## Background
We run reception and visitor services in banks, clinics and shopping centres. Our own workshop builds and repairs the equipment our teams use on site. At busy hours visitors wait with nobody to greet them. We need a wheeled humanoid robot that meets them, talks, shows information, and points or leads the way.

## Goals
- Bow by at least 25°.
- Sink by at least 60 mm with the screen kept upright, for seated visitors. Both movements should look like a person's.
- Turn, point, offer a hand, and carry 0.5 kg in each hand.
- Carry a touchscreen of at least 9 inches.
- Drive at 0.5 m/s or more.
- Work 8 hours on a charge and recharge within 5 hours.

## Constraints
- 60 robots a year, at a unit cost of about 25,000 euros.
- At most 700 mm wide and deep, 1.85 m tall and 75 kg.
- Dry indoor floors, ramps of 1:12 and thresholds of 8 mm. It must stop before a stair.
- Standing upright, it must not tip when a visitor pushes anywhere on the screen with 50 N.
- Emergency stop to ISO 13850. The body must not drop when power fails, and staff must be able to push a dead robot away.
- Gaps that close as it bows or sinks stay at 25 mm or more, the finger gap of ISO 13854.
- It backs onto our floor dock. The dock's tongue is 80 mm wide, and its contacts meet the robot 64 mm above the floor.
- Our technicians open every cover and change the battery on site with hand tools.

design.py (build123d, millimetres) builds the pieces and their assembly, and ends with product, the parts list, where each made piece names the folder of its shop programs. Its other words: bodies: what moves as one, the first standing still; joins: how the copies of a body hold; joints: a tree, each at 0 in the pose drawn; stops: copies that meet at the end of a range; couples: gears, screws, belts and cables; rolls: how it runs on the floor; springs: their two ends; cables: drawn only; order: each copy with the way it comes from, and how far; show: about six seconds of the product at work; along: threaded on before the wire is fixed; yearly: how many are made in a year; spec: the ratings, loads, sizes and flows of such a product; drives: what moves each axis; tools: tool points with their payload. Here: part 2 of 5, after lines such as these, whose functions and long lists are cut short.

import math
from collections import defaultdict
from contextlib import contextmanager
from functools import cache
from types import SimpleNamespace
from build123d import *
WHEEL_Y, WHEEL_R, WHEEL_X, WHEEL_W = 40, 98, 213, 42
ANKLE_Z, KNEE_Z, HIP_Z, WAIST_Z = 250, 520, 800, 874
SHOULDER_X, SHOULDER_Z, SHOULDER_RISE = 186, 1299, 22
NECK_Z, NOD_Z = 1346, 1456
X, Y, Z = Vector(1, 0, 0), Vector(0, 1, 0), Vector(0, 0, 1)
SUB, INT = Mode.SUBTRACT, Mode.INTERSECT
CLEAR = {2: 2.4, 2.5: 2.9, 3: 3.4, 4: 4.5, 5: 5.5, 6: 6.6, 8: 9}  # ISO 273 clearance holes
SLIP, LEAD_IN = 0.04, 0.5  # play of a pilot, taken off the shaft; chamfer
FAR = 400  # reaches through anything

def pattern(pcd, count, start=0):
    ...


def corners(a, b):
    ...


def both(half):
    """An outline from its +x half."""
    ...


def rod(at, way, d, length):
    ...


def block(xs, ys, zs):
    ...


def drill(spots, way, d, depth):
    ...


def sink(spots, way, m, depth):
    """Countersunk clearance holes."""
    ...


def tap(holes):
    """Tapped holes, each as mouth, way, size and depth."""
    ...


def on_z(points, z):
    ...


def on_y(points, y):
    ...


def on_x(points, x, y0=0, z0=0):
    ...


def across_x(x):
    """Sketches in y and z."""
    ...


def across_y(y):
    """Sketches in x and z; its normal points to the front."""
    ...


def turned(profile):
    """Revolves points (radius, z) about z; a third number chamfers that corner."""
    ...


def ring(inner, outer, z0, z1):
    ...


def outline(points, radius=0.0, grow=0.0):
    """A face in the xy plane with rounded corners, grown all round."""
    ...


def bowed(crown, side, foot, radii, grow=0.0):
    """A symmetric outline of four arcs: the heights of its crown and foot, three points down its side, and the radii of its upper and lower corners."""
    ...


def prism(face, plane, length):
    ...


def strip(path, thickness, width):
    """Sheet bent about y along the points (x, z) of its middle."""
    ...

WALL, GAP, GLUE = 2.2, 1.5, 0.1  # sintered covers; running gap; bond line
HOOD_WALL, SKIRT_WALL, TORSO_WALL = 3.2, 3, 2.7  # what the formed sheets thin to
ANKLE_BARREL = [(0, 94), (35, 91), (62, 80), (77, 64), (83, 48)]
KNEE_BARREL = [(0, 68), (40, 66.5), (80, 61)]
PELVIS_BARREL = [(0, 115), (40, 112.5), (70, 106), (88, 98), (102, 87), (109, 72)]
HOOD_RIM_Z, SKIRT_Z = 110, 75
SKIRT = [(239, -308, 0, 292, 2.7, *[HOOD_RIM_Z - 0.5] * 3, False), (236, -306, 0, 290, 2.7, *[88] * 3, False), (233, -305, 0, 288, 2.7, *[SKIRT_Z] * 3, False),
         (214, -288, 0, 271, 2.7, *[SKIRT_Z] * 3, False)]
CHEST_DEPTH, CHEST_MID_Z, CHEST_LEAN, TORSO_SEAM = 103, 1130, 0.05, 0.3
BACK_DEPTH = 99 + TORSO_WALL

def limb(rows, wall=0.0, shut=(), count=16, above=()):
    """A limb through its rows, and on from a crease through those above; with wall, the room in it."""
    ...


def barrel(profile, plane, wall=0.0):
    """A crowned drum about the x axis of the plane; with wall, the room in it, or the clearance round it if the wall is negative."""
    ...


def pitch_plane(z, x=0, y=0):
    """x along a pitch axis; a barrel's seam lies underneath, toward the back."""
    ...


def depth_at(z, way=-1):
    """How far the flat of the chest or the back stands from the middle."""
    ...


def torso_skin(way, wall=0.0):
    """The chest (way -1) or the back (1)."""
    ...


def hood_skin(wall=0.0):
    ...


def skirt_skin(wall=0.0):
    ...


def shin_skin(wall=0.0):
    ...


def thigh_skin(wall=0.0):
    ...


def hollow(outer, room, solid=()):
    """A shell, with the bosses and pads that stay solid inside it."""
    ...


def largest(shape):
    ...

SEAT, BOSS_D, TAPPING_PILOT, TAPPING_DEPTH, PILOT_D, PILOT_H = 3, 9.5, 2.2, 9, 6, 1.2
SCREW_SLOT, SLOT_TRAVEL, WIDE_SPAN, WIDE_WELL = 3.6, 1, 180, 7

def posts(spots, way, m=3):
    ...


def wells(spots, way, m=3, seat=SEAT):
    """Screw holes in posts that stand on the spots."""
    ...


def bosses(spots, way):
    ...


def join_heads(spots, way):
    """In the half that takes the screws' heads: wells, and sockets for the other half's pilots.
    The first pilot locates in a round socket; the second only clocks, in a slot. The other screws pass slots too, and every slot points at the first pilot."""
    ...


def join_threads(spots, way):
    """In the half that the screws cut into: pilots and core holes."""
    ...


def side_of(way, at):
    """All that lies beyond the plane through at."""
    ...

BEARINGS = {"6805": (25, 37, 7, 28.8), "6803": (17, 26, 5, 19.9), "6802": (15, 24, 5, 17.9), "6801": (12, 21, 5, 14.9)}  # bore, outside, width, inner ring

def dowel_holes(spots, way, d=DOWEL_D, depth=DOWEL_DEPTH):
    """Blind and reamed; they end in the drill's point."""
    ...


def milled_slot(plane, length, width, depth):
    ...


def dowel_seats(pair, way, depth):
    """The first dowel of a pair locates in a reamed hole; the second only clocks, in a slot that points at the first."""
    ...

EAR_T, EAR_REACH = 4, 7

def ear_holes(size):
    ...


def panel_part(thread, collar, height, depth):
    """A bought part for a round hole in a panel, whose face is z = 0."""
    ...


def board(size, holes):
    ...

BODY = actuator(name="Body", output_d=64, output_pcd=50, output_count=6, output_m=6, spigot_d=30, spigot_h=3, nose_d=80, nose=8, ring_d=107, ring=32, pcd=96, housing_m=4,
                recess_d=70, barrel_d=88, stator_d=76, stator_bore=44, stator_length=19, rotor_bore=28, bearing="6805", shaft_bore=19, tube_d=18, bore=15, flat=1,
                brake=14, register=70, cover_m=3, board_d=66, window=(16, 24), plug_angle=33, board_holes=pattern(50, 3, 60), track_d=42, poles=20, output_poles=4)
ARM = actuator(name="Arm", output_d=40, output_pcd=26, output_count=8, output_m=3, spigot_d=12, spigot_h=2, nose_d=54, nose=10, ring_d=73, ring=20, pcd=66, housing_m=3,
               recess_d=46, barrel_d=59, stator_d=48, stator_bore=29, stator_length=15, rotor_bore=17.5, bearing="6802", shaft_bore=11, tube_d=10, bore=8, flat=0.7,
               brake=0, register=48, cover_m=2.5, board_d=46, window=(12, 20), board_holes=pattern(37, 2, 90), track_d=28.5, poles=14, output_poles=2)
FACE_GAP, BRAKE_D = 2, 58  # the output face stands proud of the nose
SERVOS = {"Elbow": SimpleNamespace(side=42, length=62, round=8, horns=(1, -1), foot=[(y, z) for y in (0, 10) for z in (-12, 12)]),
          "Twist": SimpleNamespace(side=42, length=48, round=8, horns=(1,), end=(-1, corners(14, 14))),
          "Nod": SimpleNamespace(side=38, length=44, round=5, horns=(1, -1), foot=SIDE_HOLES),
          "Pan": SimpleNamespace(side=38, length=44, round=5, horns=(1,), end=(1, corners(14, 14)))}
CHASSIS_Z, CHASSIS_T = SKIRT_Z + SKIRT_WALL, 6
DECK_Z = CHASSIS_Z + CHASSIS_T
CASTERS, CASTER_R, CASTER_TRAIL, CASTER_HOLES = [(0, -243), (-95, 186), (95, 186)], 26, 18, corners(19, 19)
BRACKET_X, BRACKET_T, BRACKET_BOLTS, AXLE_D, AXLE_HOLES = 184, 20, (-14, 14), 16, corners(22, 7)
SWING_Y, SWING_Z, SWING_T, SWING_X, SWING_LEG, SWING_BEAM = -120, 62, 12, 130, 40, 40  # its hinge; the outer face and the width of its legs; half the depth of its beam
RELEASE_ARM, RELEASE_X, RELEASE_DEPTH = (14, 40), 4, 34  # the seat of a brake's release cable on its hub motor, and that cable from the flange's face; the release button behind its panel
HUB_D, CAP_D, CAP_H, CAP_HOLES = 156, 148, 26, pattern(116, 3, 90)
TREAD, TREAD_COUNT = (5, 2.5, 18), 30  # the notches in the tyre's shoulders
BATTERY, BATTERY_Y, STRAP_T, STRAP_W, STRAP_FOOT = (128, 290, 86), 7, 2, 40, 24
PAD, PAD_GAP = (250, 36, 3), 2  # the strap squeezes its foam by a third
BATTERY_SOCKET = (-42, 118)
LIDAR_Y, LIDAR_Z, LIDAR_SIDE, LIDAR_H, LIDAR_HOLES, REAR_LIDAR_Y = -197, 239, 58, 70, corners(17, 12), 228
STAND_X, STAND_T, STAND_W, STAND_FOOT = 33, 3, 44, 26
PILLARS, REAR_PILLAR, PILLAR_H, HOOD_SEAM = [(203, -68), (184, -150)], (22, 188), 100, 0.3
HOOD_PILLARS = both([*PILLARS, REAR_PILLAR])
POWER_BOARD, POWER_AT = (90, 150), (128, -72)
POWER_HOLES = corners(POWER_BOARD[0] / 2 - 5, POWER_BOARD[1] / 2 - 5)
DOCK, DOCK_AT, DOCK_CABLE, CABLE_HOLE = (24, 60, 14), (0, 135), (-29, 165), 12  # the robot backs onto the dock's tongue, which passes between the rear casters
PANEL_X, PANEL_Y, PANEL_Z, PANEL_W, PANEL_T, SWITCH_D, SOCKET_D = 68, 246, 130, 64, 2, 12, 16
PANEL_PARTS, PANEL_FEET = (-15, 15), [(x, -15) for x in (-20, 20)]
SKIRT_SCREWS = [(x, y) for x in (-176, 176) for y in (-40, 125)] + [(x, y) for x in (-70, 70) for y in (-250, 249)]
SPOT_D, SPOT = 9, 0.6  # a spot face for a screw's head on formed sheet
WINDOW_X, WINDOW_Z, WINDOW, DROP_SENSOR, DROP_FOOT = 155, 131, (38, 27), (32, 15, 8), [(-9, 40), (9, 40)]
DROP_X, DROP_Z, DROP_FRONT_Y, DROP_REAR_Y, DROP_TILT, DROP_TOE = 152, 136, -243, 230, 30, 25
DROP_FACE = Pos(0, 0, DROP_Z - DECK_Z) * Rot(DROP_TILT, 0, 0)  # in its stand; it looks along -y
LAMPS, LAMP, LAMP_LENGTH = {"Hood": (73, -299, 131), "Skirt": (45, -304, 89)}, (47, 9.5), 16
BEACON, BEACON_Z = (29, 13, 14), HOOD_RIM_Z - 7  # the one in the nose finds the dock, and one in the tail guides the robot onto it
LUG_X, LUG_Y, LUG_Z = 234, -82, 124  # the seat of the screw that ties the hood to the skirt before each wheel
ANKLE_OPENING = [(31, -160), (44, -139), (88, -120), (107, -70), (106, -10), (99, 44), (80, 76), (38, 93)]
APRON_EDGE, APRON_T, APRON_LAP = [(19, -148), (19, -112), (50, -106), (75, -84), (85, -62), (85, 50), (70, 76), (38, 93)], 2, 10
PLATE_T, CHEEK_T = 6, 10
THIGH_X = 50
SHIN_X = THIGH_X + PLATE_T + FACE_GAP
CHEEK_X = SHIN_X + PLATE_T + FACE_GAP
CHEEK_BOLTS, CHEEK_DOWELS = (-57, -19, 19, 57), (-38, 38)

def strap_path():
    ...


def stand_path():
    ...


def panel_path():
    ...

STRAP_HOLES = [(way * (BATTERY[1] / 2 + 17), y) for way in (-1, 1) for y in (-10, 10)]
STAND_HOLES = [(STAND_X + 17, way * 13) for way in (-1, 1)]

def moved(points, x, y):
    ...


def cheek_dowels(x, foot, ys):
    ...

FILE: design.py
def swing_stop(half, z, meets):
    """The swing arm's angle at which a bracket's rear corner, at that height, meets a face of the chassis."""
    y, rise = WHEEL_Y + half - SWING_Y, z - SWING_Z
    return round(math.degrees(math.asin((meets - SWING_Z) / math.hypot(y, rise)) - math.atan2(rise, y)), 2)


# The hub motor, about its axle: z = 0 is the face of its flange.
HUB_FACE = WHEEL_X - BRACKET_X - BRACKET_T
AXLE_TAPS = [((x, y, 0), Z, 5, 7) for x, y in AXLE_HOLES]
HUB_TAPS = [((x, y, HUB_FACE + WHEEL_W), -Z, 3, 8) for x, y in CAP_HOLES]


def hub_stator_profile(play):
    z, r = HUB_FACE, AXLE_D / 2 - SLIP / 2 + play
    return [(r, z + 8 - play), (62 + play, z + 8 - play), (62 + play, z + 30 + play), (r, z + 30 + play), (r, z + 37 + play), (0, z + 37 + play)]


def make_hub_stator():
    with BuildPart() as stator:
        turned([(0, -BRACKET_T), (AXLE_D / 2 - SLIP / 2, -BRACKET_T, LEAD_IN), *hub_stator_profile(0)])
        with BuildSketch():
            RectangleRounded(58, 24, 5)
        extrude(amount=7)
        add(block((-RELEASE_ARM[0] / 2, RELEASE_ARM[0] / 2), (AXLE_D / 2 + 2, RELEASE_ARM[1]), (1, 7)))
        tap(AXLE_TAPS)
    return stator.part


def make_hub_rotor():
    with BuildPart() as rotor:
        turned([(0, HUB_FACE + WHEEL_W), (HUB_D / 2, HUB_FACE + WHEEL_W), (HUB_D / 2, HUB_FACE), (AXLE_D / 2 + 0.08, HUB_FACE), *hub_stator_profile(0.1)])
        tap(HUB_TAPS)
    return rotor.part


def make_tyre():
    with BuildPart() as tyre:
        ring(HUB_D, 2 * WHEEL_R, HUB_FACE, HUB_FACE + WHEEL_W)
        fillet([e for e in tyre.edges().filter_by(GeomType.CIRCLE) if e.radius > HUB_D / 2 + 1], 5)
        for z in (0.3, 0.5, 0.7):
            with Locations((0, 0, HUB_FACE + z * WHEEL_W)):
                Torus(WHEEL_R, 1.2, mode=SUB)
        with Locations((0, 0, HUB_FACE), (0, 0, HUB_FACE + WHEEL_W)), PolarLocations(WHEEL_R, TREAD_COUNT):
            Box(*TREAD, mode=SUB)
    return tyre.part


def make_wheel_cap():
    r = CAP_D / 2
    with BuildPart() as dome:
        with BuildSketch(Plane.XZ):
            with BuildLine():
                Polyline((0, CAP_H), (0, CAP_H - WALL))
                TangentArc((0, CAP_H - WALL), (r - 3, 7), tangent=(1, 0))
                Polyline((r - 3, 7), (r - 3, 0), (r, 0), (r, 8.5))
                TangentArc((0, CAP_H), (r, 8.5), tangent=(1, 0))
            make_face()
        revolve(axis=Axis.Z)
        add([rod((x, y, 0), Z, BOSS_D, 12.6) for x, y in CAP_HOLES] + [rod((x, y, 12), Z, BOSS_D, 1.4) for x, y in CAP_HOLES])
        add(wells(on_z(CAP_HOLES, 0), Z), mode=SUB)
        for radius in (22, 44):
            with Locations((0, 0, CAP_H + 0.7 - (CAP_H - 8.5) * (radius / r) ** 2)):
                Torus(radius, 1.5, mode=SUB)
    return dome.part


# The twin caster, about its swivel: z = 0 is the floor.
CASTER_TAPS = [((x, y, CHASSIS_Z), -Z, 5, 6) for x, y in CASTER_HOLES]


def make_caster_flange():
    with BuildPart() as flange:
        with BuildSketch(Plane.XY.offset(CHASSIS_Z)):
            RectangleRounded(50, 50, 6)
        extrude(amount=-6)
        add(rod((0, 0, 62), Z, 34, 10))
        drill([(0, 0, 62)], Z, 12.1, 13)
        tap(CASTER_TAPS)
    return flange.part


def make_caster_fork():
    with BuildPart() as fork:
        with BuildSketch(Plane.YZ) as side:
            Polygon((-18, 61.9), (-18, 52), (CASTER_TRAIL - 6, 14), (CASTER_TRAIL + 11, 14), (CASTER_TRAIL + 11, 61.9), align=None)
            fillet(side.vertices().group_by(Axis.Y)[0], 7)
        extrude(amount=27.5, both=True)
        add(block((-24.5, 24.5), (-50, 50), (0, 57)), mode=SUB)
        add([rod((0, 0, 60), Z, 12, 14.9), rod((-25, CASTER_TRAIL, CASTER_R), X, 8, 50)])
    return fork.part


def make_caster_wheels():
    with BuildPart() as wheels:
        for way in (-1, 1):
            add(rod((way * 1.5, 0, 0), X * way, 2 * CASTER_R, 20.5))
        fillet(wheels.edges().filter_by(GeomType.CIRCLE), 7)
        add(rod((-24.3, 0, 0), X, 16, 48.6))
        drill([(-25, 0, 0)], X, 8.1, 50)
    return wheels.part


def make_battery():
    with BuildPart() as pack:
        Box(*BATTERY, align=(Align.CENTER, Align.CENTER, Align.MIN))
        fillet(pack.edges().filter_by(Axis.X), 4)
        x, y = BATTERY_SOCKET
        add(block((x - 14, x + 14), (y - 6, y + 6), (BATTERY[2] - 5, BATTERY[2])), mode=SUB)
    return pack.part


def make_battery_pad():
    with BuildPart() as pad:
        with Locations((0, 0, BATTERY[2] + PAD_GAP)):
            Box(*PAD, align=(Align.CENTER, Align.CENTER, Align.MAX))
    return pad.part


def make_battery_strap():
    with BuildPart() as strap:
        strip(strap_path(), STRAP_T, STRAP_W)
        drill(on_z(STRAP_HOLES, 0), Z, CLEAR[4], STRAP_T)
    return strap.part


LIDAR_TAPS = [((x, y, 0), Z, 3, 8) for x, y in LIDAR_HOLES]


def make_lidar():
    with BuildPart() as lidar:
        with BuildSketch():
            RectangleRounded(LIDAR_SIDE, LIDAR_SIDE, 13)
        extrude(amount=44)
        fillet(lidar.edges().group_by(Axis.Z)[-1], 5)
        turned([(0, 44), (24, 44), (24, 49), (22.5, 50), (21, LIDAR_H, 3), (0, LIDAR_H)])
        tap(LIDAR_TAPS)
    return lidar.part


def make_lidar_stand():
    with BuildPart() as stand:
        strip(stand_path(), STAND_T, STAND_W)
        drill(on_z(STAND_HOLES, 0), Z, CLEAR[4], STAND_T)
        drill(on_z(LIDAR_HOLES, LIDAR_Z - DECK_Z), -Z, CLEAR[3], STAND_T)
        drill([(0, 0, LIDAR_Z - DECK_Z)], -Z, 14, STAND_T)
    return stand.part


def make_rear_panel():
    with BuildPart() as panel:
        strip(panel_path(), PANEL_T, PANEL_W)
        drill([(y, x, 0) for x, y in PANEL_FEET], Z, CLEAR[4], PANEL_T)
        for x, d in zip(PANEL_PARTS, (SWITCH_D, SOCKET_D)):
            drill([(0, -x, PANEL_Z - DECK_Z)], -X, d + 0.2, PANEL_T)
    return panel.part


def make_main_switch():
    """A toggle with a threaded neck; z = 0 is the panel's face."""
    with BuildPart() as switch:
        turned([(0, -PANEL_T), (SWITCH_D / 2, -PANEL_T), (SWITCH_D / 2, 8), (1.8, 8), (2.8, 24, 1), (0, 24)])
        add(block((-10, 10), (-16.5, 16.5), (-30, -PANEL_T)))
    return switch.part


def make_charge_socket():
    return panel_part(SOCKET_D, 20, 5, 22)


def make_release_button():
    """Pulled and turned a quarter, it stays out and holds both wheels' brakes open by their cables, without any power."""
    body = panel_part(SWITCH_D, 15, 4, RELEASE_DEPTH)
    with BuildPart() as knob:
        add(body)
        turned([(0, 4), (3, 4), (3, 22), (11, 22, 1.5), (11, 30, 1.5), (0, 30)])
    return knob.part


def make_sensor_stand():
    """Holds a drop sensor behind a window; the origin lies under the sensor's face."""
    w, h, d = DROP_SENSOR
    z = DROP_Z - DECK_Z
    with BuildPart() as stand:
        with BuildSketch(Plane.YZ):
            Polygon((30, 0), (47, 0), (47, EAR_T), (34, EAR_T), (34, 13), (13, z - 3), (8, z - 5), (30, 10), align=None)
        extrude(amount=15, both=True)
        add(DROP_FACE * block((-w / 2 - 2, w / 2 + 2), (2, d + 2), (-h / 2 - 2.5, h / 2 + 2.5)))
        add([DROP_FACE * block((-w / 2 - GLUE, w / 2 + GLUE), (0, d + GLUE), (-h / 2 - GLUE, h / 2 + GLUE)), DROP_FACE * rod((0, 0, 0), Y, 8, d + 2)], mode=SUB)
        drill(on_z(DROP_FOOT, 0), Z, CLEAR[4], EAR_T)
    return stand.part


def make_sensor(size):
    """A small bought sensor or lamp that looks along z, with its back on z = 0."""
    with BuildPart() as unit:
        with BuildSketch():
            RectangleRounded(*size[:2], 2)
        extrude(amount=size[2])
    return unit.part


def lamp_outline(grow=0.0):
    """Two flat arcs with round tips."""
    w, h = LAMP
    with BuildSketch(mode=Mode.PRIVATE) as lens:
        with BuildLine():
            for way in (-1, 1):
                ThreePointArc((-w / 2, 0), (0, way * h / 2), (w / 2, 0))
        make_face()
        fillet(lens.vertices(), 1.7)
        if grow:
            offset(amount=grow)
    return lens.sketch.face()


def make_lamp():
    with BuildPart() as lamp:
        add(prism(lamp_outline(-GLUE), Plane.XY, -LAMP_LENGTH))
    return lamp.part


def make_power_board():
    return board(POWER_BOARD, POWER_HOLES)


def rounded(w, h, r, x=0, y=0):
    return outline([(x - w / 2, y - h / 2), (x + w / 2, y - h / 2), (x + w / 2, y + h / 2), (x - w / 2, y + h / 2)], r)


def disc(d, x=0, y=0):
    return Face(Wire.make_circle(d / 2, Plane((x, y, 0))))


def lamp_window(shell, way):
    x, _, z = LAMPS[shell]
    return Pos(way * x, z) * lamp_outline()


# What is routed out of a formed shell is listed as: name, the plane that the cut stands on, outlines in it. Each is cut from that plane outward.
def side_plane(way, x):
    return Plane((way * x, 0, 0), x_dir=(0, way, 0), z_dir=(way, 0, 0))


def back_plane(y):
    return Plane((0, y, 0), x_dir=-X, z_dir=Y)


def lidar_opening():
    return rounded(LIDAR_SIDE + 3, LIDAR_SIDE + 3, 14, 0, LIDAR_Y)


def hood_openings(way):
    """Of the left (way 1) or the right half."""
    with BuildSketch() as ankle:
        add([outline(both([(19, LIDAR_Y), *ANKLE_OPENING]), 8), lidar_opening()])
    return [("ankle, lidar and screws", Plane.XY.offset(170), [ankle.sketch.face(), *(disc(8.5, x, y) for x, y in HOOD_PILLARS if x * way > 0)]),
            ("wheel arch", side_plane(way, WHEEL_X - 6), [disc(2 * WHEEL_R + 10, way * WHEEL_Y, WHEEL_R), disc(CLEAR[3], way * LUG_Y, LUG_Z)]),
            ("sensor window and lamp", across_y(-200), [rounded(*WINDOW, 5, way * WINDOW_X, WINDOW_Z), lamp_window("Hood", way)]),
            ("rear windows", back_plane(220), [rounded(204, 52, 8, 0, PANEL_Z - 6), rounded(*WINDOW, 5, -way * WINDOW_X, WINDOW_Z)])]


def skirt_openings():
    floor = both([(32, -274), (32, -214), (150, -206), (150, 190), (124, 233), (30, 248)])
    x, tyre, foot = WHEEL_X - 3, WHEEL_R + 5, SWING_BEAM + 5
    well = [(x + 60, -tyre), (x, -tyre), (x, -foot), (140, -foot), (140, foot), (x, foot), (x, tyre), (x + 60, tyre)]  # runs into the floor's opening, which parts the skirt
    wheels = [outline([(way * u, WHEEL_Y + v) for u, v in well[::-way]], 5) for way in (-1, 1)]
    holes = [disc(CLEAR[4], *at) for at in SKIRT_SCREWS]
    under = Plane((0, 0, HOOD_RIM_Z), x_dir=(1, 0, 0), z_dir=(0, 0, -1))
    notch = rounded(BEACON[0] + 2 * GLUE, 2 * BEACON[1], 2, 0, BEACON_Z + BEACON[1] / 2 - GLUE)
    return [("floor and wheels", under, [face.mirror(Plane.XZ) for face in (outline(floor, 12), *wheels, *holes)]),
            ("lamps and beacon", across_y(-292), [*(lamp_window("Skirt", way) for way in (-1, 1)), notch]), ("rear beacon", back_plane(276), [notch])]


def routed(openings):
    add([prism(face, plane, FAR) for _, plane, faces in openings for face in faces], mode=SUB)


@cache
def make_left_hood():
    """The hood is parted down its middle, so that each half comes off sideways."""
    shell = hollow(hood_skin(), hood_skin(HOOD_WALL))
    with BuildPart() as hood:
        add(shell)
        add(side_of(-X, (HOOD_SEAM / 2, 0, 0)), mode=SUB)
        routed(hood_openings(1))
        drill([(LUG_X, LUG_Y, LUG_Z)], X, SPOT_D, 10)
    return hood.part


def make_right_hood():
    return mirror(make_left_hood(), Plane.YZ)


def apron_outline():
    """The left half, seen from above."""
    with BuildSketch(mode=Mode.PRIVATE) as half:
        add(outline(both([(19, LIDAR_Y + LIDAR_SIDE / 2), *ANKLE_OPENING]), 8, APRON_LAP))
        add([outline(both(APRON_EDGE), 8), lidar_opening()], mode=SUB)
        add(outline([(HOOD_SEAM / 2, -FAR), (FAR, -FAR), (FAR, APRON_EDGE[-2][1] + APRON_LAP), (HOOD_SEAM / 2, APRON_EDGE[-2][1] + APRON_LAP)]), mode=INT)
        fillet([v for v in half.vertices() if v.X < 1], 4)
    return half.sketch.face()


def apron_skin(depth=0.0):
    """Its upper face, or what lies so far under it."""
    return hood_skin(HOOD_WALL + depth).moved(Pos(0, 0, -1.5 * GLUE))


@cache
def make_left_apron():
    plan, upper, lower = prism(apron_outline(), Plane.XY.offset(200), 100), apron_skin(), apron_skin(APRON_T)
    with BuildPart() as apron:
        add(plan)
        add(upper, mode=INT)
        add(lower, mode=SUB)
    return apron.part


def make_right_apron():
    return mirror(make_left_apron(), Plane.YZ)


@cache
def skirt_halves():
    """The front and the rear half, parted at the wheels, so that they come off past these."""
    shell = hollow(skirt_skin(), skirt_skin(SKIRT_WALL))
    with BuildPart() as skirt:
        add(shell)
        routed(skirt_openings())
        drill(on_z(SKIRT_SCREWS, SKIRT_Z - 1), Z, SPOT_D, SPOT + 1)
    return sorted(skirt.part.solids(), key=lambda half: half.center().Y)


def make_front_skirt():
    return skirt_halves()[0]


def make_rear_skirt():
    return skirt_halves()[-1]


def hood_bosses(spots, web=()):
    """Bonded under the hood; each stands on a pillar."""
    top = DECK_Z + PILLAR_H
    room = hood_skin(HOOD_WALL).moved(Pos(0, 0, -1.5 * GLUE))
    with BuildPart() as piece:
        add([rod(at, Z, 24, FAR) for at in on_z(spots, top)] + list(web))
        add(room, mode=INT)
        add(wells(on_z(spots, top), Z, 4), mode=SUB)
    return piece.part


@cache
def make_left_hood_rib():
    (x0, y0), (x1, y1) = PILLARS
    return hood_bosses(PILLARS, [prism(outline([(x0 - 3, y0), (x1 - 3, y1), (x1 + 3, y1), (x0 + 3, y0)]), Plane.XY.offset(DECK_Z + PILLAR_H + 6), FAR)])


def make_right_hood_rib():
    return mirror(make_left_hood_rib(), Plane.YZ)


@cache
def make_left_skirt_lug():
    """Bonded in the skirt; it rises behind the hood's rim."""
    rim = HOOD_RIM_Z - 0.5
    with BuildPart() as lug:
        for room, zs in ((skirt_skin(SKIRT_WALL), (rim - 16, rim)), (hood_skin(HOOD_WALL), (rim, LUG_Z + 7))):
            add(block((LUG_X - 15, FAR), (LUG_Y - 12, LUG_Y + 12), zs) & Pos(-GLUE, 0, 0) * room)
        drill([(LUG_X, LUG_Y, LUG_Z)], -X, TAPPING_PILOT, 15)
    return lug.part


def make_right_skirt_lug():
    return mirror(make_left_skirt_lug(), Plane.YZ)


def make_nose_lug():
    """Bonded in the skirt either side of the beacon."""
    rim, nose = HOOD_RIM_Z - 0.5, SKIRT[0][1]
    with BuildPart() as lug:
        for room, zs in ((skirt_skin(SKIRT_WALL), (rim - 13, rim + 0.2)), (hood_skin(HOOD_WALL), (rim + 0.2, rim + 14))):
            add(block((-32, 32), (nose, nose + 9), zs) & Pos(0, GLUE, 0) * room)
        add(block((-BEACON[0] / 2 - 0.5, BEACON[0] / 2 + 0.5), (nose, 0), (0, rim + 0.5)), mode=SUB)
    return lug.part


@cache
def make_left_hood_boss():
    return hood_bosses([REAR_PILLAR])


def make_right_hood_boss():
    return mirror(make_left_hood_boss(), Plane.YZ)


# ================================================================ leg frame
DRIVE_R, OUTPUT_R, SHIN_HALF, THIGH_HALF, WEB_T, WEB_SCREW = 57, 36, 40, 47, 10, 14  # plate ends; half depths; cross webs, and their screws from the edge
SHIN_WEBS, THIGH_WEBS, POST_X = (345, 430), (596, 685), 26
PIVOT_BEARING, PIVOT_FLANGE, PIVOT_HOLES = "6803", (44, 3), pattern(35, 3, 90)
PIVOT_PILOT = BEARINGS[PIVOT_BEARING][1] + 1  # the pivot's bearing passes this bore
HIP_TOP, HIP_BOLTS, HIP_DOWELS, RING_SCREWS, PELVIS_SCREW_X = (2 * (SHIN_X + CHEEK_T), 100), (-36, 0, 36), (-27, 27), corners(63, 18), 48
# The waist's end stops, 3 degrees past its range: the heads of two screws in the reducer's ring meet those of two in the hip's top, so that a hand can't wind up the trunk.
WAIST_LUGS, WAIST_STOPS = BODY.mount_holes[1::4], [pattern(BODY.pcd, 1, way * 134)[0] for way in (-1, 1)]


def drive_seat(z, outer):
    """Pilot bore and screws for an actuator's ring."""
    drill([(outer, 0, z)], -X, BODY.nose_d, PLATE_T)
    sink(on_x(BODY.mount_holes, outer, 0, z), -X, 5, PLATE_T)


def output_seat(z, outer, t):
    drill([(outer, 0, z)], -X, BODY.spigot_d, t)
    sink(on_x(BODY.output_holes, outer, 0, z), -X, BODY.output_m, t)


def bearing_seat(z, outer):
    _, seat, width, _ = BEARINGS[PIVOT_BEARING]
    drill([(-outer, 0, z)], X, seat, width)
    drill([(-outer, 0, z)], X, seat - 3, PLATE_T)


def pivot_seat(z, outer, t):
    drill([(-outer, 0, z)], X, PIVOT_PILOT, t)
    tap([(at, X, 3, t) for at in on_x(PIVOT_HOLES, -outer, 0, z)])


def web_holes(heights, half):
    return [(way * (half - WEB_SCREW), z) for way in (-1, 1) for z in heights]


def link_plate(x, ends, half, webs):
    """A side plate: a round end at each axis, a waist as deep as its webs, and a window between these."""
    (z0, r0), (z1, r1) = ends
    edge = [(min(r0, half) - 1, z0), (half, webs[0] - 15), (half, webs[1] + 15), (min(r1, half) - 1, z1)]
    with BuildSketch(across_x(x)) as plate:
        Polygon(*both(edge), align=None)
        for z, r in ends:
            with Locations((0, z)):
                Circle(r)
        with Locations((0, sum(webs) / 2)):
            RectangleRounded(2 * half - 32, webs[1] - webs[0] - 28, 12, mode=SUB)
    extrude(plate.sketch, PLATE_T)
    sink(on_x(web_holes(webs, half), x + PLATE_T if x > 0 else x), X * -math.copysign(1, x), 5, PLATE_T)


def make_shin_drive_plate():
    with BuildPart() as plate:
        link_plate(SHIN_X, ((ANKLE_Z, DRIVE_R), (KNEE_Z, OUTPUT_R)), SHIN_HALF, SHIN_WEBS)
        drive_seat(ANKLE_Z, SHIN_X + PLATE_T)
        output_seat(KNEE_Z, SHIN_X + PLATE_T, PLATE_T)
    return plate.part


def make_shin_idler_plate():
    with BuildPart() as plate:
        link_plate(-SHIN_X - PLATE_T, ((ANKLE_Z, OUTPUT_R), (KNEE_Z, OUTPUT_R)), SHIN_HALF, SHIN_WEBS)
        bearing_seat(ANKLE_Z, SHIN_X + PLATE_T)
        pivot_seat(KNEE_Z, SHIN_X + PLATE_T, PLATE_T)
    return plate.part

def make_thigh_drive_plate():
    with BuildPart() as plate:
        link_plate(THIGH_X, ((KNEE_Z, DRIVE_R), (HIP_Z, DRIVE_R)), THIGH_HALF, THIGH_WEBS)
        for z in (KNEE_Z, HIP_Z):
            drive_seat(z, THIGH_X + PLATE_T)
    return plate.part


def make_thigh_idler_plate():
    with BuildPart() as plate:
        link_plate(-THIGH_X - PLATE_T, ((KNEE_Z, OUTPUT_R), (HIP_Z, OUTPUT_R)), THIGH_HALF, THIGH_WEBS)
        for z in (KNEE_Z, HIP_Z):
            bearing_seat(z, THIGH_X + PLATE_T)
    return plate.part


def web(x, half):
    """Its milled ends space a link's two plates; it carries the covers, and the cables pass its window."""
    with BuildPart() as part:
        with BuildSketch():
            Rectangle(2 * x, 2 * half)
            RectangleRounded(2 * x - 42, 2 * half - 30, 8, mode=SUB)
        extrude(amount=WEB_T / 2, both=True)
        tap([((way * x, y, 0), X * -way, 5, 14) for way in (-1, 1) for y, _ in web_holes([0], half)])
        tap([((u, half, 0), -Y, 4, 11) for u in (-POST_X, 0, POST_X)] + [((0, -half, 0), Y, 4, 11)])
    return part.part


def make_shin_web():
    return web(SHIN_X, SHIN_HALF)


def make_thigh_web():
    return web(THIGH_X, THIGH_HALF)


def cheek(x, z, foot, bolts, dowels=()):
    """One side of a fork, from its axis at z to the milled edge that it is bolted by. Dowels locate the drive's side; the other side is located by its pivot."""
    half, way = bolts[-1] + 11, math.copysign(1, z - foot)
    with BuildSketch(across_x(x)) as side:
        Polygon(*both([(half, foot), (half, foot + way * 20), (OUTPUT_R - 1, z)]), align=None)
        with Locations((0, z)):
            Circle(OUTPUT_R)
        if abs(z - foot) > 100:
            add(outline(both([(42, foot + 30), (22, z - 55)]), 10), mode=SUB)
    extrude(side.sketch, CHEEK_T)
    tap([((x + CHEEK_T / 2, y, foot), Z * way, 5, 15) for y in bolts])
    if dowels:
        dowel_holes(cheek_dowels(x, foot, dowels), Z * way)


def make_ankle_drive_cheek():
    with BuildPart() as part:
        cheek(CHEEK_X, ANKLE_Z, DECK_Z, CHEEK_BOLTS, CHEEK_DOWELS)
        output_seat(ANKLE_Z, CHEEK_X + CHEEK_T, CHEEK_T)
    return part.part


def make_ankle_idler_cheek():
    with BuildPart() as part:
        cheek(-CHEEK_X - CHEEK_T, ANKLE_Z, DECK_Z, CHEEK_BOLTS)
        pivot_seat(ANKLE_Z, CHEEK_X + CHEEK_T, CHEEK_T)
    return part.part


def make_hip_drive_cheek():
    with BuildPart() as part:
        cheek(SHIN_X, HIP_Z, WAIST_Z - CHEEK_T, HIP_BOLTS, HIP_DOWELS)
        output_seat(HIP_Z, SHIN_X + CHEEK_T, CHEEK_T)
    return part.part


def make_hip_idler_cheek():
    with BuildPart() as part:
        cheek(-SHIN_X - CHEEK_T, HIP_Z, WAIST_Z - CHEEK_T, HIP_BOLTS)
        pivot_seat(HIP_Z, SHIN_X + CHEEK_T, CHEEK_T)
    return part.part


def make_hip_top():
    under = WAIST_Z - CHEEK_T
    with BuildPart() as top:
        with BuildSketch(Plane.XY.offset(under)):
            RectangleRounded(*HIP_TOP, 4)
        extrude(amount=CHEEK_T)
        drill([(0, 0, under)], Z, BODY.spigot_d, CHEEK_T)
        sink(on_z(BODY.output_holes, under), Z, BODY.output_m, CHEEK_T)
        drill([(way * (SHIN_X + CHEEK_T / 2), y, under) for way in (-1, 1) for y in HIP_BOLTS], Z, CLEAR[5], CHEEK_T)
        dowel_seats(cheek_dowels(SHIN_X, under, HIP_DOWELS), Z, CHEEK_T)
        tap([(at, -Z, 3, CHEEK_T) for at in on_z(RING_SCREWS, WAIST_Z)] + [(at, -Z, 6, CHEEK_T) for at in on_z(WAIST_STOPS, WAIST_Z)])
        tap([((x, y, under + CHEEK_T / 2), Y * -math.copysign(1, y), 3, 10) for x, y in corners(PELVIS_SCREW_X, HIP_TOP[1] / 2)])
    return top.part


def pivot(t):
    """Goes through a fork's idler side with its bearing on; z = 0 is the fork's outer face."""
    bore, _, width, race = BEARINGS[PIVOT_BEARING]
    with BuildPart() as part:
        turned([(5, PIVOT_FLANGE[1]), (PIVOT_FLANGE[0] / 2, PIVOT_FLANGE[1], LEAD_IN), (PIVOT_FLANGE[0] / 2, 0), (PIVOT_PILOT / 2 - SLIP / 2, 0), (PIVOT_PILOT / 2 - SLIP / 2, -t, LEAD_IN),
                (race / 2 - 0.2, -t), (race / 2 - 0.2, -t - FACE_GAP), (bore / 2, -t - FACE_GAP), (bore / 2, -t - FACE_GAP - width, LEAD_IN), (5, -t - FACE_GAP - width)])
        sink(on_z(PIVOT_HOLES, PIVOT_FLANGE[1]), -Z, 3, PIVOT_FLANGE[1])
    return part.part


def make_knee_pivot():
    return pivot(PLATE_T)


def make_cheek_pivot():
    return pivot(CHEEK_T)


# ================================================================ leg covers
TONGUE_W, TONGUE_T, KNEE_CHEEK_R = 26, 3, 38
SHIN_JOINS, THIGH_JOINS = on_y(both([(108, 482), (83, 321)]), 0), on_y(both([(143, 762), (104, 603)]), 0)
LIP_NOTCH_Y, LIP_NOTCH_W, LIP_SLANTS = -35, 4.5, (19, -28)  # the shin's wells leave its skin at a flat angle, so a notch square to the skin blunts each one's lip, upper and lower
PELVIS_TOP, PELVIS_JOINS = 880, on_y(both([(100, 863)]), 0)
PELVIS_NOTCH = [(84, 804), (110.5, 843), (110.5, 900)]  # its foot is the thigh's rim, which stays 25 from the torso at the hip's 40 degrees
SCOOP_AT, SCOOP_R, SCOOP_LEAN = (0, -124, 750), 340, 5.5  # the facet that falls from the pelvis to the thigh's trim: its lowest point, its crown, and its lean
FIN = [(296, 21, -109), (325, 17, -107), (350, 10, -106), (362, 6, -101)]  # z, half width at its root, y of its ridge
# The blue trims: their outer and inner edge, and the locating pins.
THIGH_TRIM = SimpleNamespace(outer=(743, [(56, 735), (50, 678), (41, 622)], 613, (15, 17)), inner=(724, [(41, 719), (36.5, 681), (30, 644)], 640, (8, 9)), pins=[(0, 732), (0, 627)])
SHIN_TRIM = SimpleNamespace(outer=(453, [(42, 447), (36.5, 396), (28, 349)], 345, (12, 14)), inner=(439, [(29, 435), (26, 403), (21, 374)], 371, (8, 9)), pins=[(-34, 425), (34, 425)])
TRIM_T, TRIM_PIN = 2.6, 6
TRIM_HOLE = TRIM_PIN + 0.3
EYES, EYE_D, EYE_PAD_Y, THIGH_SENSOR = [(-14, 708), (14, 708)], 9, -112, (44, 14, 8)


def wedge(z, front, back):
    """What lies under two planes through a pitch axis, each falling by its angle."""
    reach = [(way * 200 * math.cos(math.radians(a)), z - 200 * math.sin(math.radians(a))) for way, a in ((-1, front), (1, back))]
    return prism(outline([(0, z), reach[0], (reach[0][0], z - 300), (reach[1][0], z - 300), reach[1]]), across_x(-200), 400)


def joint_cover(profile, z, way, half, web_z, cuts):
    """Half a drum round a joint, hung by a tongue from the web above it."""
    outer, room = (barrel(profile, pitch_plane(z), wall) for wall in (0, WALL))
    with BuildPart() as cover:
        add(outer)
        add(block((-TONGUE_W / 2, TONGUE_W / 2), (way * half, way * (half + TONGUE_T)), (z, web_z + 6)))
        add(room, mode=SUB)
        add([side_of(Y * -way, (0, way * 0.15, 0)), block((-72, 72), (-half, half), (z + 20, z + 200)), *cuts], mode=SUB)
        drill([(0, way * half, web_z)], Y * way, CLEAR[4], TONGUE_T)
    return cover.part


def ankle_cover(way):
    return joint_cover(ANKLE_BARREL, ANKLE_Z, way, SHIN_HALF, SHIN_WEBS[0], [wedge(ANKLE_Z, -5, 20), *(block((s * 56, s * 66), (-50, 50), (ANKLE_Z, ANKLE_Z + 99)) for s in (-1, 1))])


def knee_cover(way):
    slots = [block((s * (SHIN_X - GAP), s * (SHIN_X + PLATE_T + GAP)), (-40, 99), (KNEE_Z - 99, KNEE_Z + 12)) for s in (-1, 1)]
    return joint_cover(KNEE_BARREL, KNEE_Z, way, THIGH_HALF, THIGH_WEBS[0], [block((-SHIN_X, SHIN_X), (-24, 44), (KNEE_Z - 99, KNEE_Z)), *slots])


def make_front_ankle_cover():
    return ankle_cover(-1)


def make_rear_ankle_cover():
    return ankle_cover(1)


def make_front_knee_cover():
    return knee_cover(-1)


def make_rear_knee_cover():
    return knee_cover(1)


def web_posts(heights, half):
    return [(x, half, z) for x in (-POST_X, POST_X) for z in heights]


def shin_top(wall):
    """The shin seen from the side: a lip at the front, round cheeks, and a ledge behind that stays 25 from the thigh when the knee is folded."""
    with BuildSketch(mode=Mode.PRIVATE) as side:
        Polygon((-130, 200), (130, 200), (130, KNEE_Z - 78), (48, KNEE_Z - 52), (20, KNEE_Z - 4), (-45, KNEE_Z + 5), (-74, KNEE_Z - 6), (-130, KNEE_Z - 12), align=None)
        with Locations((0, KNEE_Z)):
            Circle(KNEE_CHEEK_R)
        if wall:
            offset(amount=-wall, kind=Kind.INTERSECTION)
    return prism(side.sketch.face(), across_x(-200), 400)


def fin(grow=0.0):
    """The keel on the shin's front."""
    return Solid.make_loft([Wire.make_ellipse(w + grow, -y - 70 + grow, Plane((0, -70, z + grow * (z == FIN[-1][0])))) for z, w, y in FIN])


def trim_seats(sizes):
    """A trim's first pin locates in a hole; the second only clocks, in a slot that points at the first. The trim covers both."""
    first, second = map(Vector, on_y(sizes.pins, -50))
    drill([first], -Y, TRIM_HOLE, FAR)
    milled_slot(Plane(second, x_dir=second - first, z_dir=-Y), TRIM_HOLE + SLOT_TRAVEL, TRIM_HOLE, FAR)


@cache
def shin_shell():
    solid = bosses(SHIN_JOINS, Y) + posts(web_posts(SHIN_WEBS, SHIN_HALF), Y, 4)
    outer, room = (shin_skin(wall) & shin_top(wall) for wall in (0, WALL))
    keel = fin() - Pos(0, WALL / 2, 0) * shin_skin()
    clear = [barrel(KNEE_BARREL, pitch_plane(KNEE_Z), -GAP), barrel(ANKLE_BARREL, pitch_plane(ANKLE_Z), -0.4)]
    return hollow(outer, room, solid).fuse(keel).cut(*clear)


def lip_notches():
    left = [Pos(at) * Rot(0, -slant, 0) * block((0, BOSS_D), (-FAR, LIP_NOTCH_Y), (-LIP_NOTCH_W / 2, LIP_NOTCH_W / 2)) for at, slant in zip(SHIN_JOINS, LIP_SLANTS)]
    return left + [notch.mirror(Plane.YZ) for notch in left]


def make_front_shin():
    shell = shin_shell()
    with BuildPart() as half:
        add(shell)
        add(side_of(Y, (0, 0, 0)), mode=SUB)
        join_heads(SHIN_JOINS, -Y)
        add(lip_notches(), mode=SUB)
        trim_seats(SHIN_TRIM)
    return largest(half.part)


def make_rear_shin():
    shell = shin_shell()
    with BuildPart() as half:
        add(shell)
        add([side_of(-Y, (0, 0, 0)), *wells(web_posts(SHIN_WEBS, SHIN_HALF), Y, 4)], mode=SUB)
        join_threads(SHIN_JOINS, -Y)
    return largest(half.part)


def scoop(wall=0.0):
    """What lies behind that facet."""
    return Pos(SCOOP_AT) * Rot(-SCOOP_LEAN, 0, 0) * rod((0, SCOOP_R, -250), Z, 2 * (SCOOP_R - wall), 500)


@cache
def thigh_shell():
    pad = block((-25, 25), (-FAR, EYE_PAD_Y), (EYES[0][1] - 9, EYES[0][1] + 9))
    solid = bosses(THIGH_JOINS, Y) + posts(web_posts(THIGH_WEBS, THIGH_HALF), Y, 4) + [pad]
    clear = [prism(outline(both(PELVIS_NOTCH)), across_y(200), 400), barrel(KNEE_BARREL, pitch_plane(KNEE_Z), -0.4)]
    return hollow(thigh_skin() & scoop(), thigh_skin(WALL) & scoop(WALL), solid).cut(*clear).cut(barrel(PELVIS_BARREL, pitch_plane(HIP_Z), -1.2))


def make_front_thigh():
    shell = thigh_shell()
    with BuildPart() as half:
        add(shell)
        add(side_of(Y, (0, 0, 0)), mode=SUB)
        join_threads(THIGH_JOINS, Y)
        trim_seats(THIGH_TRIM)
        drill(on_y(EYES, -50), -Y, EYE_D, FAR)
    return largest(half.part)


def make_rear_thigh():
    shell = thigh_shell()
    with BuildPart() as half:
        add(shell)
        add([side_of(-Y, (0, 0, 0)), *wells(web_posts(THIGH_WEBS, THIGH_HALF), Y, 4)], mode=SUB)
        join_heads(THIGH_JOINS, Y)
    return largest(half.part)


def trim(sizes, under, cuts=()):
    """A raised frame that follows the cover under it."""
    frame = prism(bowed(*sizes.outer).cut(bowed(*sizes.inner)).face(), across_y(-50), 100)
    pins = [rod(at, -Y, TRIM_PIN, 100) for at in on_y(sizes.pins, -50)]
    below = Pos(0, -GLUE, 0) * under - pins
    with BuildPart() as part:
        add(frame)
        add(Pos(0, -TRIM_T, 0) * under, mode=INT)
        add([below, *cuts], mode=SUB)
        add(Pos(0, WALL, 0) * under, mode=SUB)
    return part.part


def make_thigh_trim():
    return trim(THIGH_TRIM, thigh_skin())


def make_shin_trim():
    return trim(SHIN_TRIM, shin_skin(), [prism(outline(both([(14, 330), (9.5, 355), (7, FIN[-1][0] + 0.6)])), across_y(-50), 100)])


def pelvis_posts(way):
    return [(x, way * HIP_TOP[1] / 2, WAIST_Z - CHEEK_T / 2) for x in (-PELVIS_SCREW_X, PELVIS_SCREW_X)]


def pelvis(way):
    outer, room = (barrel(PELVIS_BARREL, pitch_plane(HIP_Z), wall) for wall in (0, WALL))
    shell = hollow(outer, room, bosses(PELVIS_JOINS, Y) + posts(pelvis_posts(way), Y * way))
    with BuildPart() as half:
        add(shell)
        add([side_of(Y * -way, (0, 0, 0)), side_of(Z, (0, 0, PELVIS_TOP)), wedge(HIP_Z, 12, 44), *wells(pelvis_posts(way), Y * way)], mode=SUB)
        (join_heads if way < 0 else join_threads)(PELVIS_JOINS, -Y)
    return half.part


def make_front_pelvis():
    return pelvis(-1)


def make_rear_pelvis():
    return pelvis(1)


WAIST_RING = [(PELVIS_TOP + 0.3, 0, 101, 0, -81, 81, 2.6, 0), (888, 0, 93, 0, -75, 75, 2.5, 0), (894, 0, 81, 0, -67, 67, 2.4, 0)]


def make_waist_ring():
    """Half of the ring, which is parted down its middle, so that it comes off under the torso's frame."""
    outer = limb(WAIST_RING, count=5)
    room = limb(WAIST_RING, 3, count=5) & side_of(-Z, (0, 0, WAIST_RING[-1][0] - WALL))
    with BuildPart() as part:
        add(hollow(outer, room))
        add([rod(at, Z, BOSS_D, 18.5) for at in on_z(RING_SCREWS, WAIST_Z)])
        add([rod((0, 0, WAIST_Z), Z, BODY.ring_d + 2 * GAP, 40), *wells(on_z(RING_SCREWS, WAIST_Z), Z)], mode=SUB)
        add(side_of(-X, (HOOD_SEAM / 2, 0, 0)), mode=SUB)
    return part.part


# ================================================================ torso frame
SPINE_Y, SPINE_T, CROSS_T, DOWEL_IN = 50, 4, 10, 12  # inner faces of the two spine plates; the plates between them, and their dowels from their innermost screws
WAIST_PLATE_Z, WAIST_PLATE_W, WAIST_BOLTS = WAIST_Z + BODY.flange, 112, (36, 48)
BRACE_X, BRACE_Z, BRACE_H, BRACE_BOLT, BRACE_RIM = 72, 1080, 186, 85, 15  # keeps the spines from racking fore and aft
PITCH_FACE, SHOULDER_PLATE_H, SHOULDER_BOLT = 54, 84, 34  # from the roll axis to the pitch drive's output
NECK_PLATE_W, NECK_BOLT_X, NECK_SPACER, NECK_BEARING = 84, 30, 12, "6803"
SPINE_EDGE = [(56, WAIST_PLATE_Z), (56, 925), (86, 985), (92, 1170), (134, 1228), (98, 1316), (42, NECK_Z + CROSS_T)]
BEZEL_POSTS, BACK_PILLARS = both([(30, 1314), (50, 1030)]), both([(28, 1290), (72, 1290), (72, 1040)])  # the innermost pillars take a blow on the stop button
HUB_BOARD, HUB_Z = (110, 100), 1125
HUB_SOCKETS = {"trunk": (-8, -42), "trunk logic": (10, -42), "waist": (-32, -40), "fans": (34, -42), "left arm": (-32, 40), "right arm": (32, 40), "neck": (-10, 42), "stop": (10, 42),
               "left shoulder": (-44, 22), "right shoulder": (44, 22), "left speaker": (-46, 2), "right speaker": (46, 2), "computer": (-46, -18), "chest": (46, -24)}
HUB_HOLES = corners(HUB_BOARD[0] / 2 - 5, HUB_BOARD[1] / 2 - 5)
COMPUTER, COMPUTER_Z, VESA = (118, 118, 38), 1130, corners(37.5, 37.5)  # VESA 75
FAN, FANS, FAN_HOLES = 60, both([(36, 992)]), [(-25, -25), (25, 25)]
SPEAKER, SPEAKERS = (48, 48, 40), both([(46, 1240)])
SLOT_Z, DEPTH_CAMERA, DEPTH_CAMERA_HOLES = 943, (90, 25, 25), [(-22.5, 0), (22.5, 0)]
CAMERA_SPACER = 12  # brings the lenses up to the slot, and shuts it
STOP_Z, STOP_D, BACK_PILLAR = 1288, 22, 45


def pitch_frame(side):
    """The shoulder's pitch drive: z points out along its axis, x to the back."""
    out = Vector(side * math.cos(math.radians(SHOULDER_RISE)), 0, math.sin(math.radians(SHOULDER_RISE)))
    return Location(Plane(Vector(side * SHOULDER_X, 0, SHOULDER_Z) - out * PITCH_FACE, x_dir=Y, z_dir=out))


def pitch_axis(x, y, z):
    """z along the axis and x to the back."""
    return Location(Plane((x, y, z), x_dir=Y, z_dir=X))


# The plates between the spines: the places of their copies, with x to the back, and the screws in each edge from its middle.
CROSS_PLATES = {"Waist plate": ([Pos(0, 0, WAIST_PLATE_Z) * Rot(0, 0, 90)], WAIST_BOLTS),
                "Spine brace": ([pitch_axis(side * BRACE_X - CROSS_T / 2, 0, BRACE_Z) for side in (1, -1)], (BRACE_BOLT,)),
                "Shoulder plate": ([pitch_frame(side) * Pos(0, 0, -ARM.flange - CROSS_T) for side in (1, -1)], (SHOULDER_BOLT,)),
                "Neck plate": ([Pos(0, 0, NECK_Z) * Rot(0, 0, 90)], (NECK_BOLT_X,))}


def edge_spots(frame, offsets):
    """Where holes in a cross plate's edge meet the spine, as x and z."""
    return [(p.X, p.Z) for t in offsets for way in (-1, 1) for p in [(frame * Pos(0, way * t, CROSS_T / 2)).position]]


def spine_bolts():
    return [spot for frames, bolts in CROSS_PLATES.values() for frame in frames for spot in edge_spots(frame, bolts)]


def spine_dowels():
    """A pair for each cross plate."""
    return [edge_spots(frame, [bolts[0] - DOWEL_IN]) for frames, bolts in CROSS_PLATES.values() for frame in frames]


def spine_plate(y, windows):
    with BuildSketch(across_y(y)) as plate:
        add(outline(both(SPINE_EDGE), 5))
        add(windows, mode=SUB)
    extrude(plate.sketch, SPINE_T)
    drill(on_y(spine_bolts(), y), -Y, CLEAR[4], SPINE_T)


def make_front_spine():
    y = -SPINE_Y
    with BuildPart() as plate:
        spine_plate(y, [rounded(150, 92, 20, 0, 1245), rounded(70, 80, 15, 0, HUB_Z), rounded(70, 84, 15, 0, 1015)])
        drill(on_y(BEZEL_POSTS + moved(DEPTH_CAMERA_HOLES, 0, SLOT_Z), y), -Y, CLEAR[3], SPINE_T)
        for pair in spine_dowels():
            dowel_seats(on_y(pair, y), -Y, SPINE_T)
        tap([(at, -Y, 3, SPINE_T) for at in on_y(moved(HUB_HOLES, 0, HUB_Z), y)])
    return plate.part


def make_rear_spine():
    y = SPINE_Y + SPINE_T
    with BuildPart() as plate:
        spine_plate(y, [rounded(36, 100, 12, 0, 1252), rounded(52, 60, 12, 0, COMPUTER_Z), rounded(60, 24, 10, 0, 1050), *(disc(FAN - 4, *at) for at in FANS), *(disc(11, *at) for at in BEZEL_POSTS)])
        drill(on_y(moved(VESA, 0, COMPUTER_Z), y), -Y, CLEAR[4], SPINE_T)
        tapped = BACK_PILLARS + [hole for at in SPEAKERS for hole in moved(ear_holes(SPEAKER), *at)] + [hole for at in FANS for hole in moved(FAN_HOLES, *at)]
        tap([(at, -Y, 4, SPINE_T) for at in on_y(tapped, y)])
    return plate.part


def cross_plate(width, *bolts):
    """A plate between the spines: x across them. Two dowels in its front edge locate it."""
    Box(2 * SPINE_Y, width, CROSS_T, align=(Align.CENTER, Align.CENTER, Align.MIN))
    tap([((x, y, CROSS_T / 2), X * -math.copysign(1, x), 4, 11) for bolt in bolts for x, y in corners(SPINE_Y, bolt)])
    dowel_holes([(-SPINE_Y, way * (bolts[0] - DOWEL_IN), CROSS_T / 2) for way in (-1, 1)], X)


def make_waist_plate():
    with BuildPart() as plate:
        cross_plate(WAIST_PLATE_W, *WAIST_BOLTS)
        drill([(0, 0, 0)], Z, BODY.barrel_d, CROSS_T)
        drill(on_z(BODY.housing_holes, 0), Z, CLEAR[BODY.housing_m], CROSS_T)
    return plate.part


def make_spine_brace():
    """A hand reaches the hub board's plugs through its window."""
    with BuildPart() as plate:
        cross_plate(BRACE_H, BRACE_BOLT)
        with BuildSketch():
            RectangleRounded(2 * (SPINE_Y - BRACE_RIM), BRACE_H - 2 * BRACE_RIM, 12)
        extrude(amount=CROSS_T, mode=SUB)
    return plate.part


def make_shoulder_plate():
    with BuildPart() as plate:
        cross_plate(SHOULDER_PLATE_H, SHOULDER_BOLT)
        drill([(0, 0, 0)], Z, ARM.barrel_d, CROSS_T)
        drill(on_z(ARM.housing_holes, 0), Z, CLEAR[ARM.housing_m], CROSS_T)
    return plate.part


NECK_COVER_SCREWS, NECK_CABLE = [(0, -34), (0, 34)], (29, 0)
NECK_HOUSING, NECK_FLANGE, NECK_SPIGOT = (30, 32), (47, 3), 2  # diameter and height


def make_neck_plate():
    _, seat, width, _ = BEARINGS[NECK_BEARING]
    with BuildPart() as plate:
        cross_plate(NECK_PLATE_W, NECK_BOLT_X)
        drill([(0, 0, CROSS_T)], -Z, seat, width + NECK_SPIGOT)
        drill([(0, 0, 0)], Z, seat - 3, CROSS_T)
        drill(on_z(SERVOS["Pan"].end[1] + NECK_COVER_SCREWS, 0), Z, CLEAR[3], CROSS_T)
        drill(on_z([NECK_CABLE], 0), Z, CABLE_HOLE, CROSS_T)
    return plate.part


def make_neck_housing():
    """Stands on the neck plate and carries the shaft's upper bearing. The lower bearing locates the shaft."""
    (_, seat, width, _), (d, h), (flange, t) = BEARINGS[NECK_BEARING], NECK_HOUSING, NECK_FLANGE
    bore, pilot = seat / 2 - 1.5, seat / 2 - SLIP / 2
    with BuildPart() as part:
        turned([(bore, -NECK_SPIGOT), (pilot, -NECK_SPIGOT, LEAD_IN), (pilot, 0), (flange / 2, 0), (flange / 2, t, LEAD_IN), (d / 2, t), (d / 2, h, LEAD_IN), (seat / 2, h, LEAD_IN),
                (seat / 2, h - width - 0.5), (bore, h - width - 0.5)])
        drill(on_z(SERVOS["Pan"].end[1], 0), Z, CLEAR[3], t)
    return part.part


def make_hub_board():
    return board(HUB_BOARD, HUB_HOLES)


COMPUTER_TAPS = [((x, y, 0), Z, 4, 7) for x, y in VESA]
DEPTH_CAMERA_TAPS = [((x, y, 0), Z, 3, 7) for x, y in DEPTH_CAMERA_HOLES]


def make_computer():
    w, l, h = COMPUTER
    with BuildPart() as case:
        with BuildSketch():
            RectangleRounded(w, l, 8)
        extrude(amount=h)
        add([block((x - 2, x + 2), (-l, l), (h - 5, h)) for x in range(-44, 45, 8)], mode=SUB)
        tap(COMPUTER_TAPS)
    return case.part


def make_fan():
    with BuildPart() as fan:
        with BuildSketch():
            RectangleRounded(FAN, FAN, 4)
            Circle(FAN / 2 - 2, mode=SUB)
            Circle(13)
            with PolarLocations(20, 7):
                Rectangle(17, 7, rotation=20)
            with Locations(*corners(25, 25)):
                Circle(CLEAR[4] / 2, mode=SUB)
        extrude(amount=15)
    return fan.part


def make_depth_camera():
    w, h, d = DEPTH_CAMERA
    with BuildPart() as camera:
        with BuildSketch():
            SlotOverall(w, h)
        extrude(amount=d)
        drill([(x, 0, d) for x in (-30, -10, 20, 32)], -Z, 8, 0.6)
        tap(DEPTH_CAMERA_TAPS)
    return camera.part


# ================================================================ torso covers
BEZEL_EDGE = (1316, [(79, 1309), (85, 1150), (83, 1000)], 998, (13, 46))
SCREEN_WINDOW = (1308.5, [(73, 1302), (78, 1185), (74, 1062)], 1056.5, (9, 9))
SCREEN, SCREEN_Z, BUTTON_Z, BUTTON_D = (158, 253, 7), 1182.5, 1014, 16  # 10.1 inch panel with its cover glass
BEZEL_PROUD, BEZEL_FLANGE, CAMERA_PROUD, CAMERA_BEZEL, CAMERA_SLOT = 1, 5, 5, (144, 58, 24), (84, 12)
NECK_D, COLLAR_D = 82, 71
CHEST_MICROPHONE, CHEST_MICROPHONE_FACE = (20, 12), Plane((Pos(0, -102.5, 1350) * Rot(48, 0, 0)))  # diameter and length
# The chest's flat: heights are measured along it, and agree with z at CHEST_MID_Z.
CHEST_PLANE = Plane(Plane((0, -CHEST_DEPTH, CHEST_MID_Z), x_dir=X, z_dir=(0, -1, -CHEST_LEAN)).location * Pos(0, -CHEST_MID_Z, 0))


def camera_outline(grow=0.0):
    w, h, r = CAMERA_BEZEL
    return rounded(w + 2 * grow, h + 2 * grow, r + grow, 0, SLOT_Z + 3)


def torso_openings():
    """Neck, waist and shoulders lie on the parting, half in each shell."""
    shoulders = [("shoulder", Plane(pitch_frame(side)).offset(-22), [disc(COLLAR_D + 2 * GAP)]) for side in (-1, 1)]
    return [("neck", Plane.XY.offset(1360), [disc(NECK_D + 1)]), ("waist", Plane((0, 0, 912), x_dir=X, z_dir=-Z), [disc(BODY.ring_d + 2 * GAP)]), *shoulders]


def chest_openings():
    camera = camera_outline(GLUE)
    microphone = ("microphone", CHEST_MICROPHONE_FACE.offset(-CHEST_MICROPHONE[1]), [disc(CHEST_MICROPHONE[0] + 2 * GLUE)])
    return [("screen and camera", across_y(-66), [bowed(*BEZEL_EDGE, 0.6), camera]), microphone, *torso_openings()]


def back_openings():
    vents = [rounded(50, 4.5, 2.2, x, z + k * 9) for x, z in FANS for k in range(-2, 3)] + [rounded(36, 4.5, 2.2, x, z + k * 9) for x, z in SPEAKERS for k in range(-2, 3)]
    holes = [disc(STOP_D + 0.3, 0, STOP_Z), *(disc(CLEAR[4], *at) for at in BACK_PILLARS)]
    return [("vents, stop button and screws", back_plane(BACK_DEPTH - 6), vents + holes), *torso_openings()]


def make_chest():
    shell = hollow(torso_skin(-1), torso_skin(-1, TORSO_WALL))
    with BuildPart() as chest:
        add(shell)
        routed(chest_openings())
    return chest.part


def make_back():
    shell = hollow(torso_skin(1), torso_skin(1, TORSO_WALL))
    with BuildPart() as back:
        add(shell)
        routed(back_openings())
        drill(on_y(BACK_PILLARS, BACK_DEPTH + 1), -Y, SPOT_D, SPOT + 1)
        drill([(0, BACK_DEPTH + 1, STOP_Z)], -Y, STOP_D + 9, SPOT + 1)
    return back.part


# The glass is bedded all round in elastic polyurethane, as the nylon grows more than it; four pads on the land set the line's thickness
SCREEN_FACE, SCREEN_BOND, SCREEN_PAD, SCREEN_PADS = -3.9, 0.8, (3, 12), corners(77, 110)


def make_screen_bezel():
    """Bonded into the chest from behind; its posts hang the chest on the front spine."""
    inside, w, h = -TORSO_WALL - GLUE, *SCREEN[:2]
    with BuildPart() as bezel:
        add([prism(bowed(*BEZEL_EDGE), CHEST_PLANE.offset(inside), BEZEL_PROUD - inside), prism(bowed(*BEZEL_EDGE, BEZEL_FLANGE), CHEST_PLANE.offset(inside), -3)])
        add([rod((x, -SPINE_Y - SPINE_T, z), -Y, 9, depth_at(z) - SPINE_Y - SPINE_T + inside - 1.5) for x, z in BEZEL_POSTS])
        add(prism(bowed(*SCREEN_WINDOW), CHEST_PLANE.offset(5), -20), mode=SUB)
        add(prism(rounded(w + 2 * SCREEN_BOND, h + 2 * SCREEN_BOND, 6 + SCREEN_BOND, 0, SCREEN_Z), CHEST_PLANE.offset(SCREEN_FACE + SCREEN_BOND), -SCREEN[2] - 2 * SCREEN_BOND), mode=SUB)
        add([prism(rounded(*SCREEN_PAD, 1, x, SCREEN_Z + z), CHEST_PLANE.offset(SCREEN_FACE), SCREEN_BOND + 1) for x, z in SCREEN_PADS])
        add(prism(disc(BUTTON_D + 0.3, 0, BUTTON_Z), CHEST_PLANE.offset(5), -20), mode=SUB)
        drill(on_y(BEZEL_POSTS, -SPINE_Y - SPINE_T), -Y, TAPPING_PILOT, 11)
    return bezel.part


def make_screen():
    with BuildPart() as screen:
        with BuildSketch():
            RectangleRounded(*SCREEN[:2], 6)
        extrude(amount=-SCREEN[2])
        add(block((-30, 30), (-40, 40), (-SCREEN[2] - 8, -SCREEN[2])))  # touch and video controller
    return screen.part


def make_button():
    body = panel_part(BUTTON_D, 19, 3.2, 24)
    with BuildPart() as button:
        add(body)
        with BuildSketch():
            RegularPolygon(12, 6)
        extrude(amount=2.6)
    return button.part


def make_stop_button():
    with BuildPart() as button:
        turned([(0, -38), (10, -38), (10, -12), (STOP_D / 2, -12), (STOP_D / 2, 0), (14.5, 0), (14.5, 6), (9, 6), (9, 13), (18, 13, 1), (18, 21, 3), (0, 22)])
    return button.part


def make_chest_microphone():
    d, length = CHEST_MICROPHONE
    with BuildPart() as microphone:
        turned([(0, -length), (d / 2, -length), (d / 2, 0, 0.8), (0, 0)])
    return microphone.part


def make_camera_bezel():
    """The raised oval round the slot."""
    with BuildPart() as bezel:
        add(prism(camera_outline(), across_y(12 - depth_at(SLOT_Z)), 40))
        add(side_of(CHEST_PLANE.z_dir, CHEST_PLANE.offset(CAMERA_PROUD).origin), mode=SUB)
        fillet(bezel.faces().sort_by(Axis.Y)[0].edges(), 6)
        with BuildSketch(CHEST_PLANE.offset(CAMERA_PROUD)):
            add(rounded(106, 36, 15, 0, SLOT_Z + 2))
        extrude(amount=-3, taper=50, mode=SUB)
        add(prism(camera_outline(-5), CHEST_PLANE.offset(CAMERA_PROUD - 3 - WALL), -20), mode=SUB)
        add(prism(rounded(*CAMERA_SLOT, 5.9, 0, SLOT_Z), CHEST_PLANE.offset(9), -20), mode=SUB)
    return bezel.part


# ================================================================ neck and head
NECK_TOP, YOKE_T, YOKE_DROP, YOKE_W, NECK_SHAFT_HOLES = 1418, 3, 25, 32, pattern(10, 3, 90)
NECK_TONGUE, COUPLING_T = (14, 8, 6), 5  # diameter, across its flats, and where these end
NECK_PLAY = 0.12  # of that tongue in the coupling's slot, taken off the tongue
HEAD_SPLIT, HEAD_BRACKET_T, HEAD_BRACKET_Y, HEAD_CABLE, HEAD_CABLE_D = -10, 3, 58, 36, 18
HEAD_JOINS = on_y(both([(77, 1580), (64, 1470)]), HEAD_SPLIT)
HEAD_POSTS = on_y(both([(14, 1565), (14, 1505)]), HEAD_BRACKET_Y)

VISOR_SIDE, VISOR_TOP = [(69, 1595), (70, 1553), (65, 1503), (53, 1452), (30, 1430), (0, 1423)], (51, 1607)
VISOR_NOTCH = [(0, 1595), (14, 1597), (23, 1604), (31, 1614)]
BROW_EDGE, BROW_LENS, BROW_SLOTS = [(13, 1594), (29, 1612), (41, 1645), (41, 1680)], (0, 1607), range(-50, -20, 7)
BROW_RIBS, CREST, RIB_PROUD = (-18, -6, 6, 18), (1.6, -84, -18), 1.2  # the crest's width and its two ends
TEMPLE_SLOT, TEMPLE_AT, TEMPLE_SLANT, CHIN_SEAM = (22, 6), (55, 1626), 25, 0.6
VISOR_WALL, LEDGE = 2.2, 4
EAR_Y, EAR_Z, EAR, EAR_PROUD = 24, 1555, (58, 104), 3
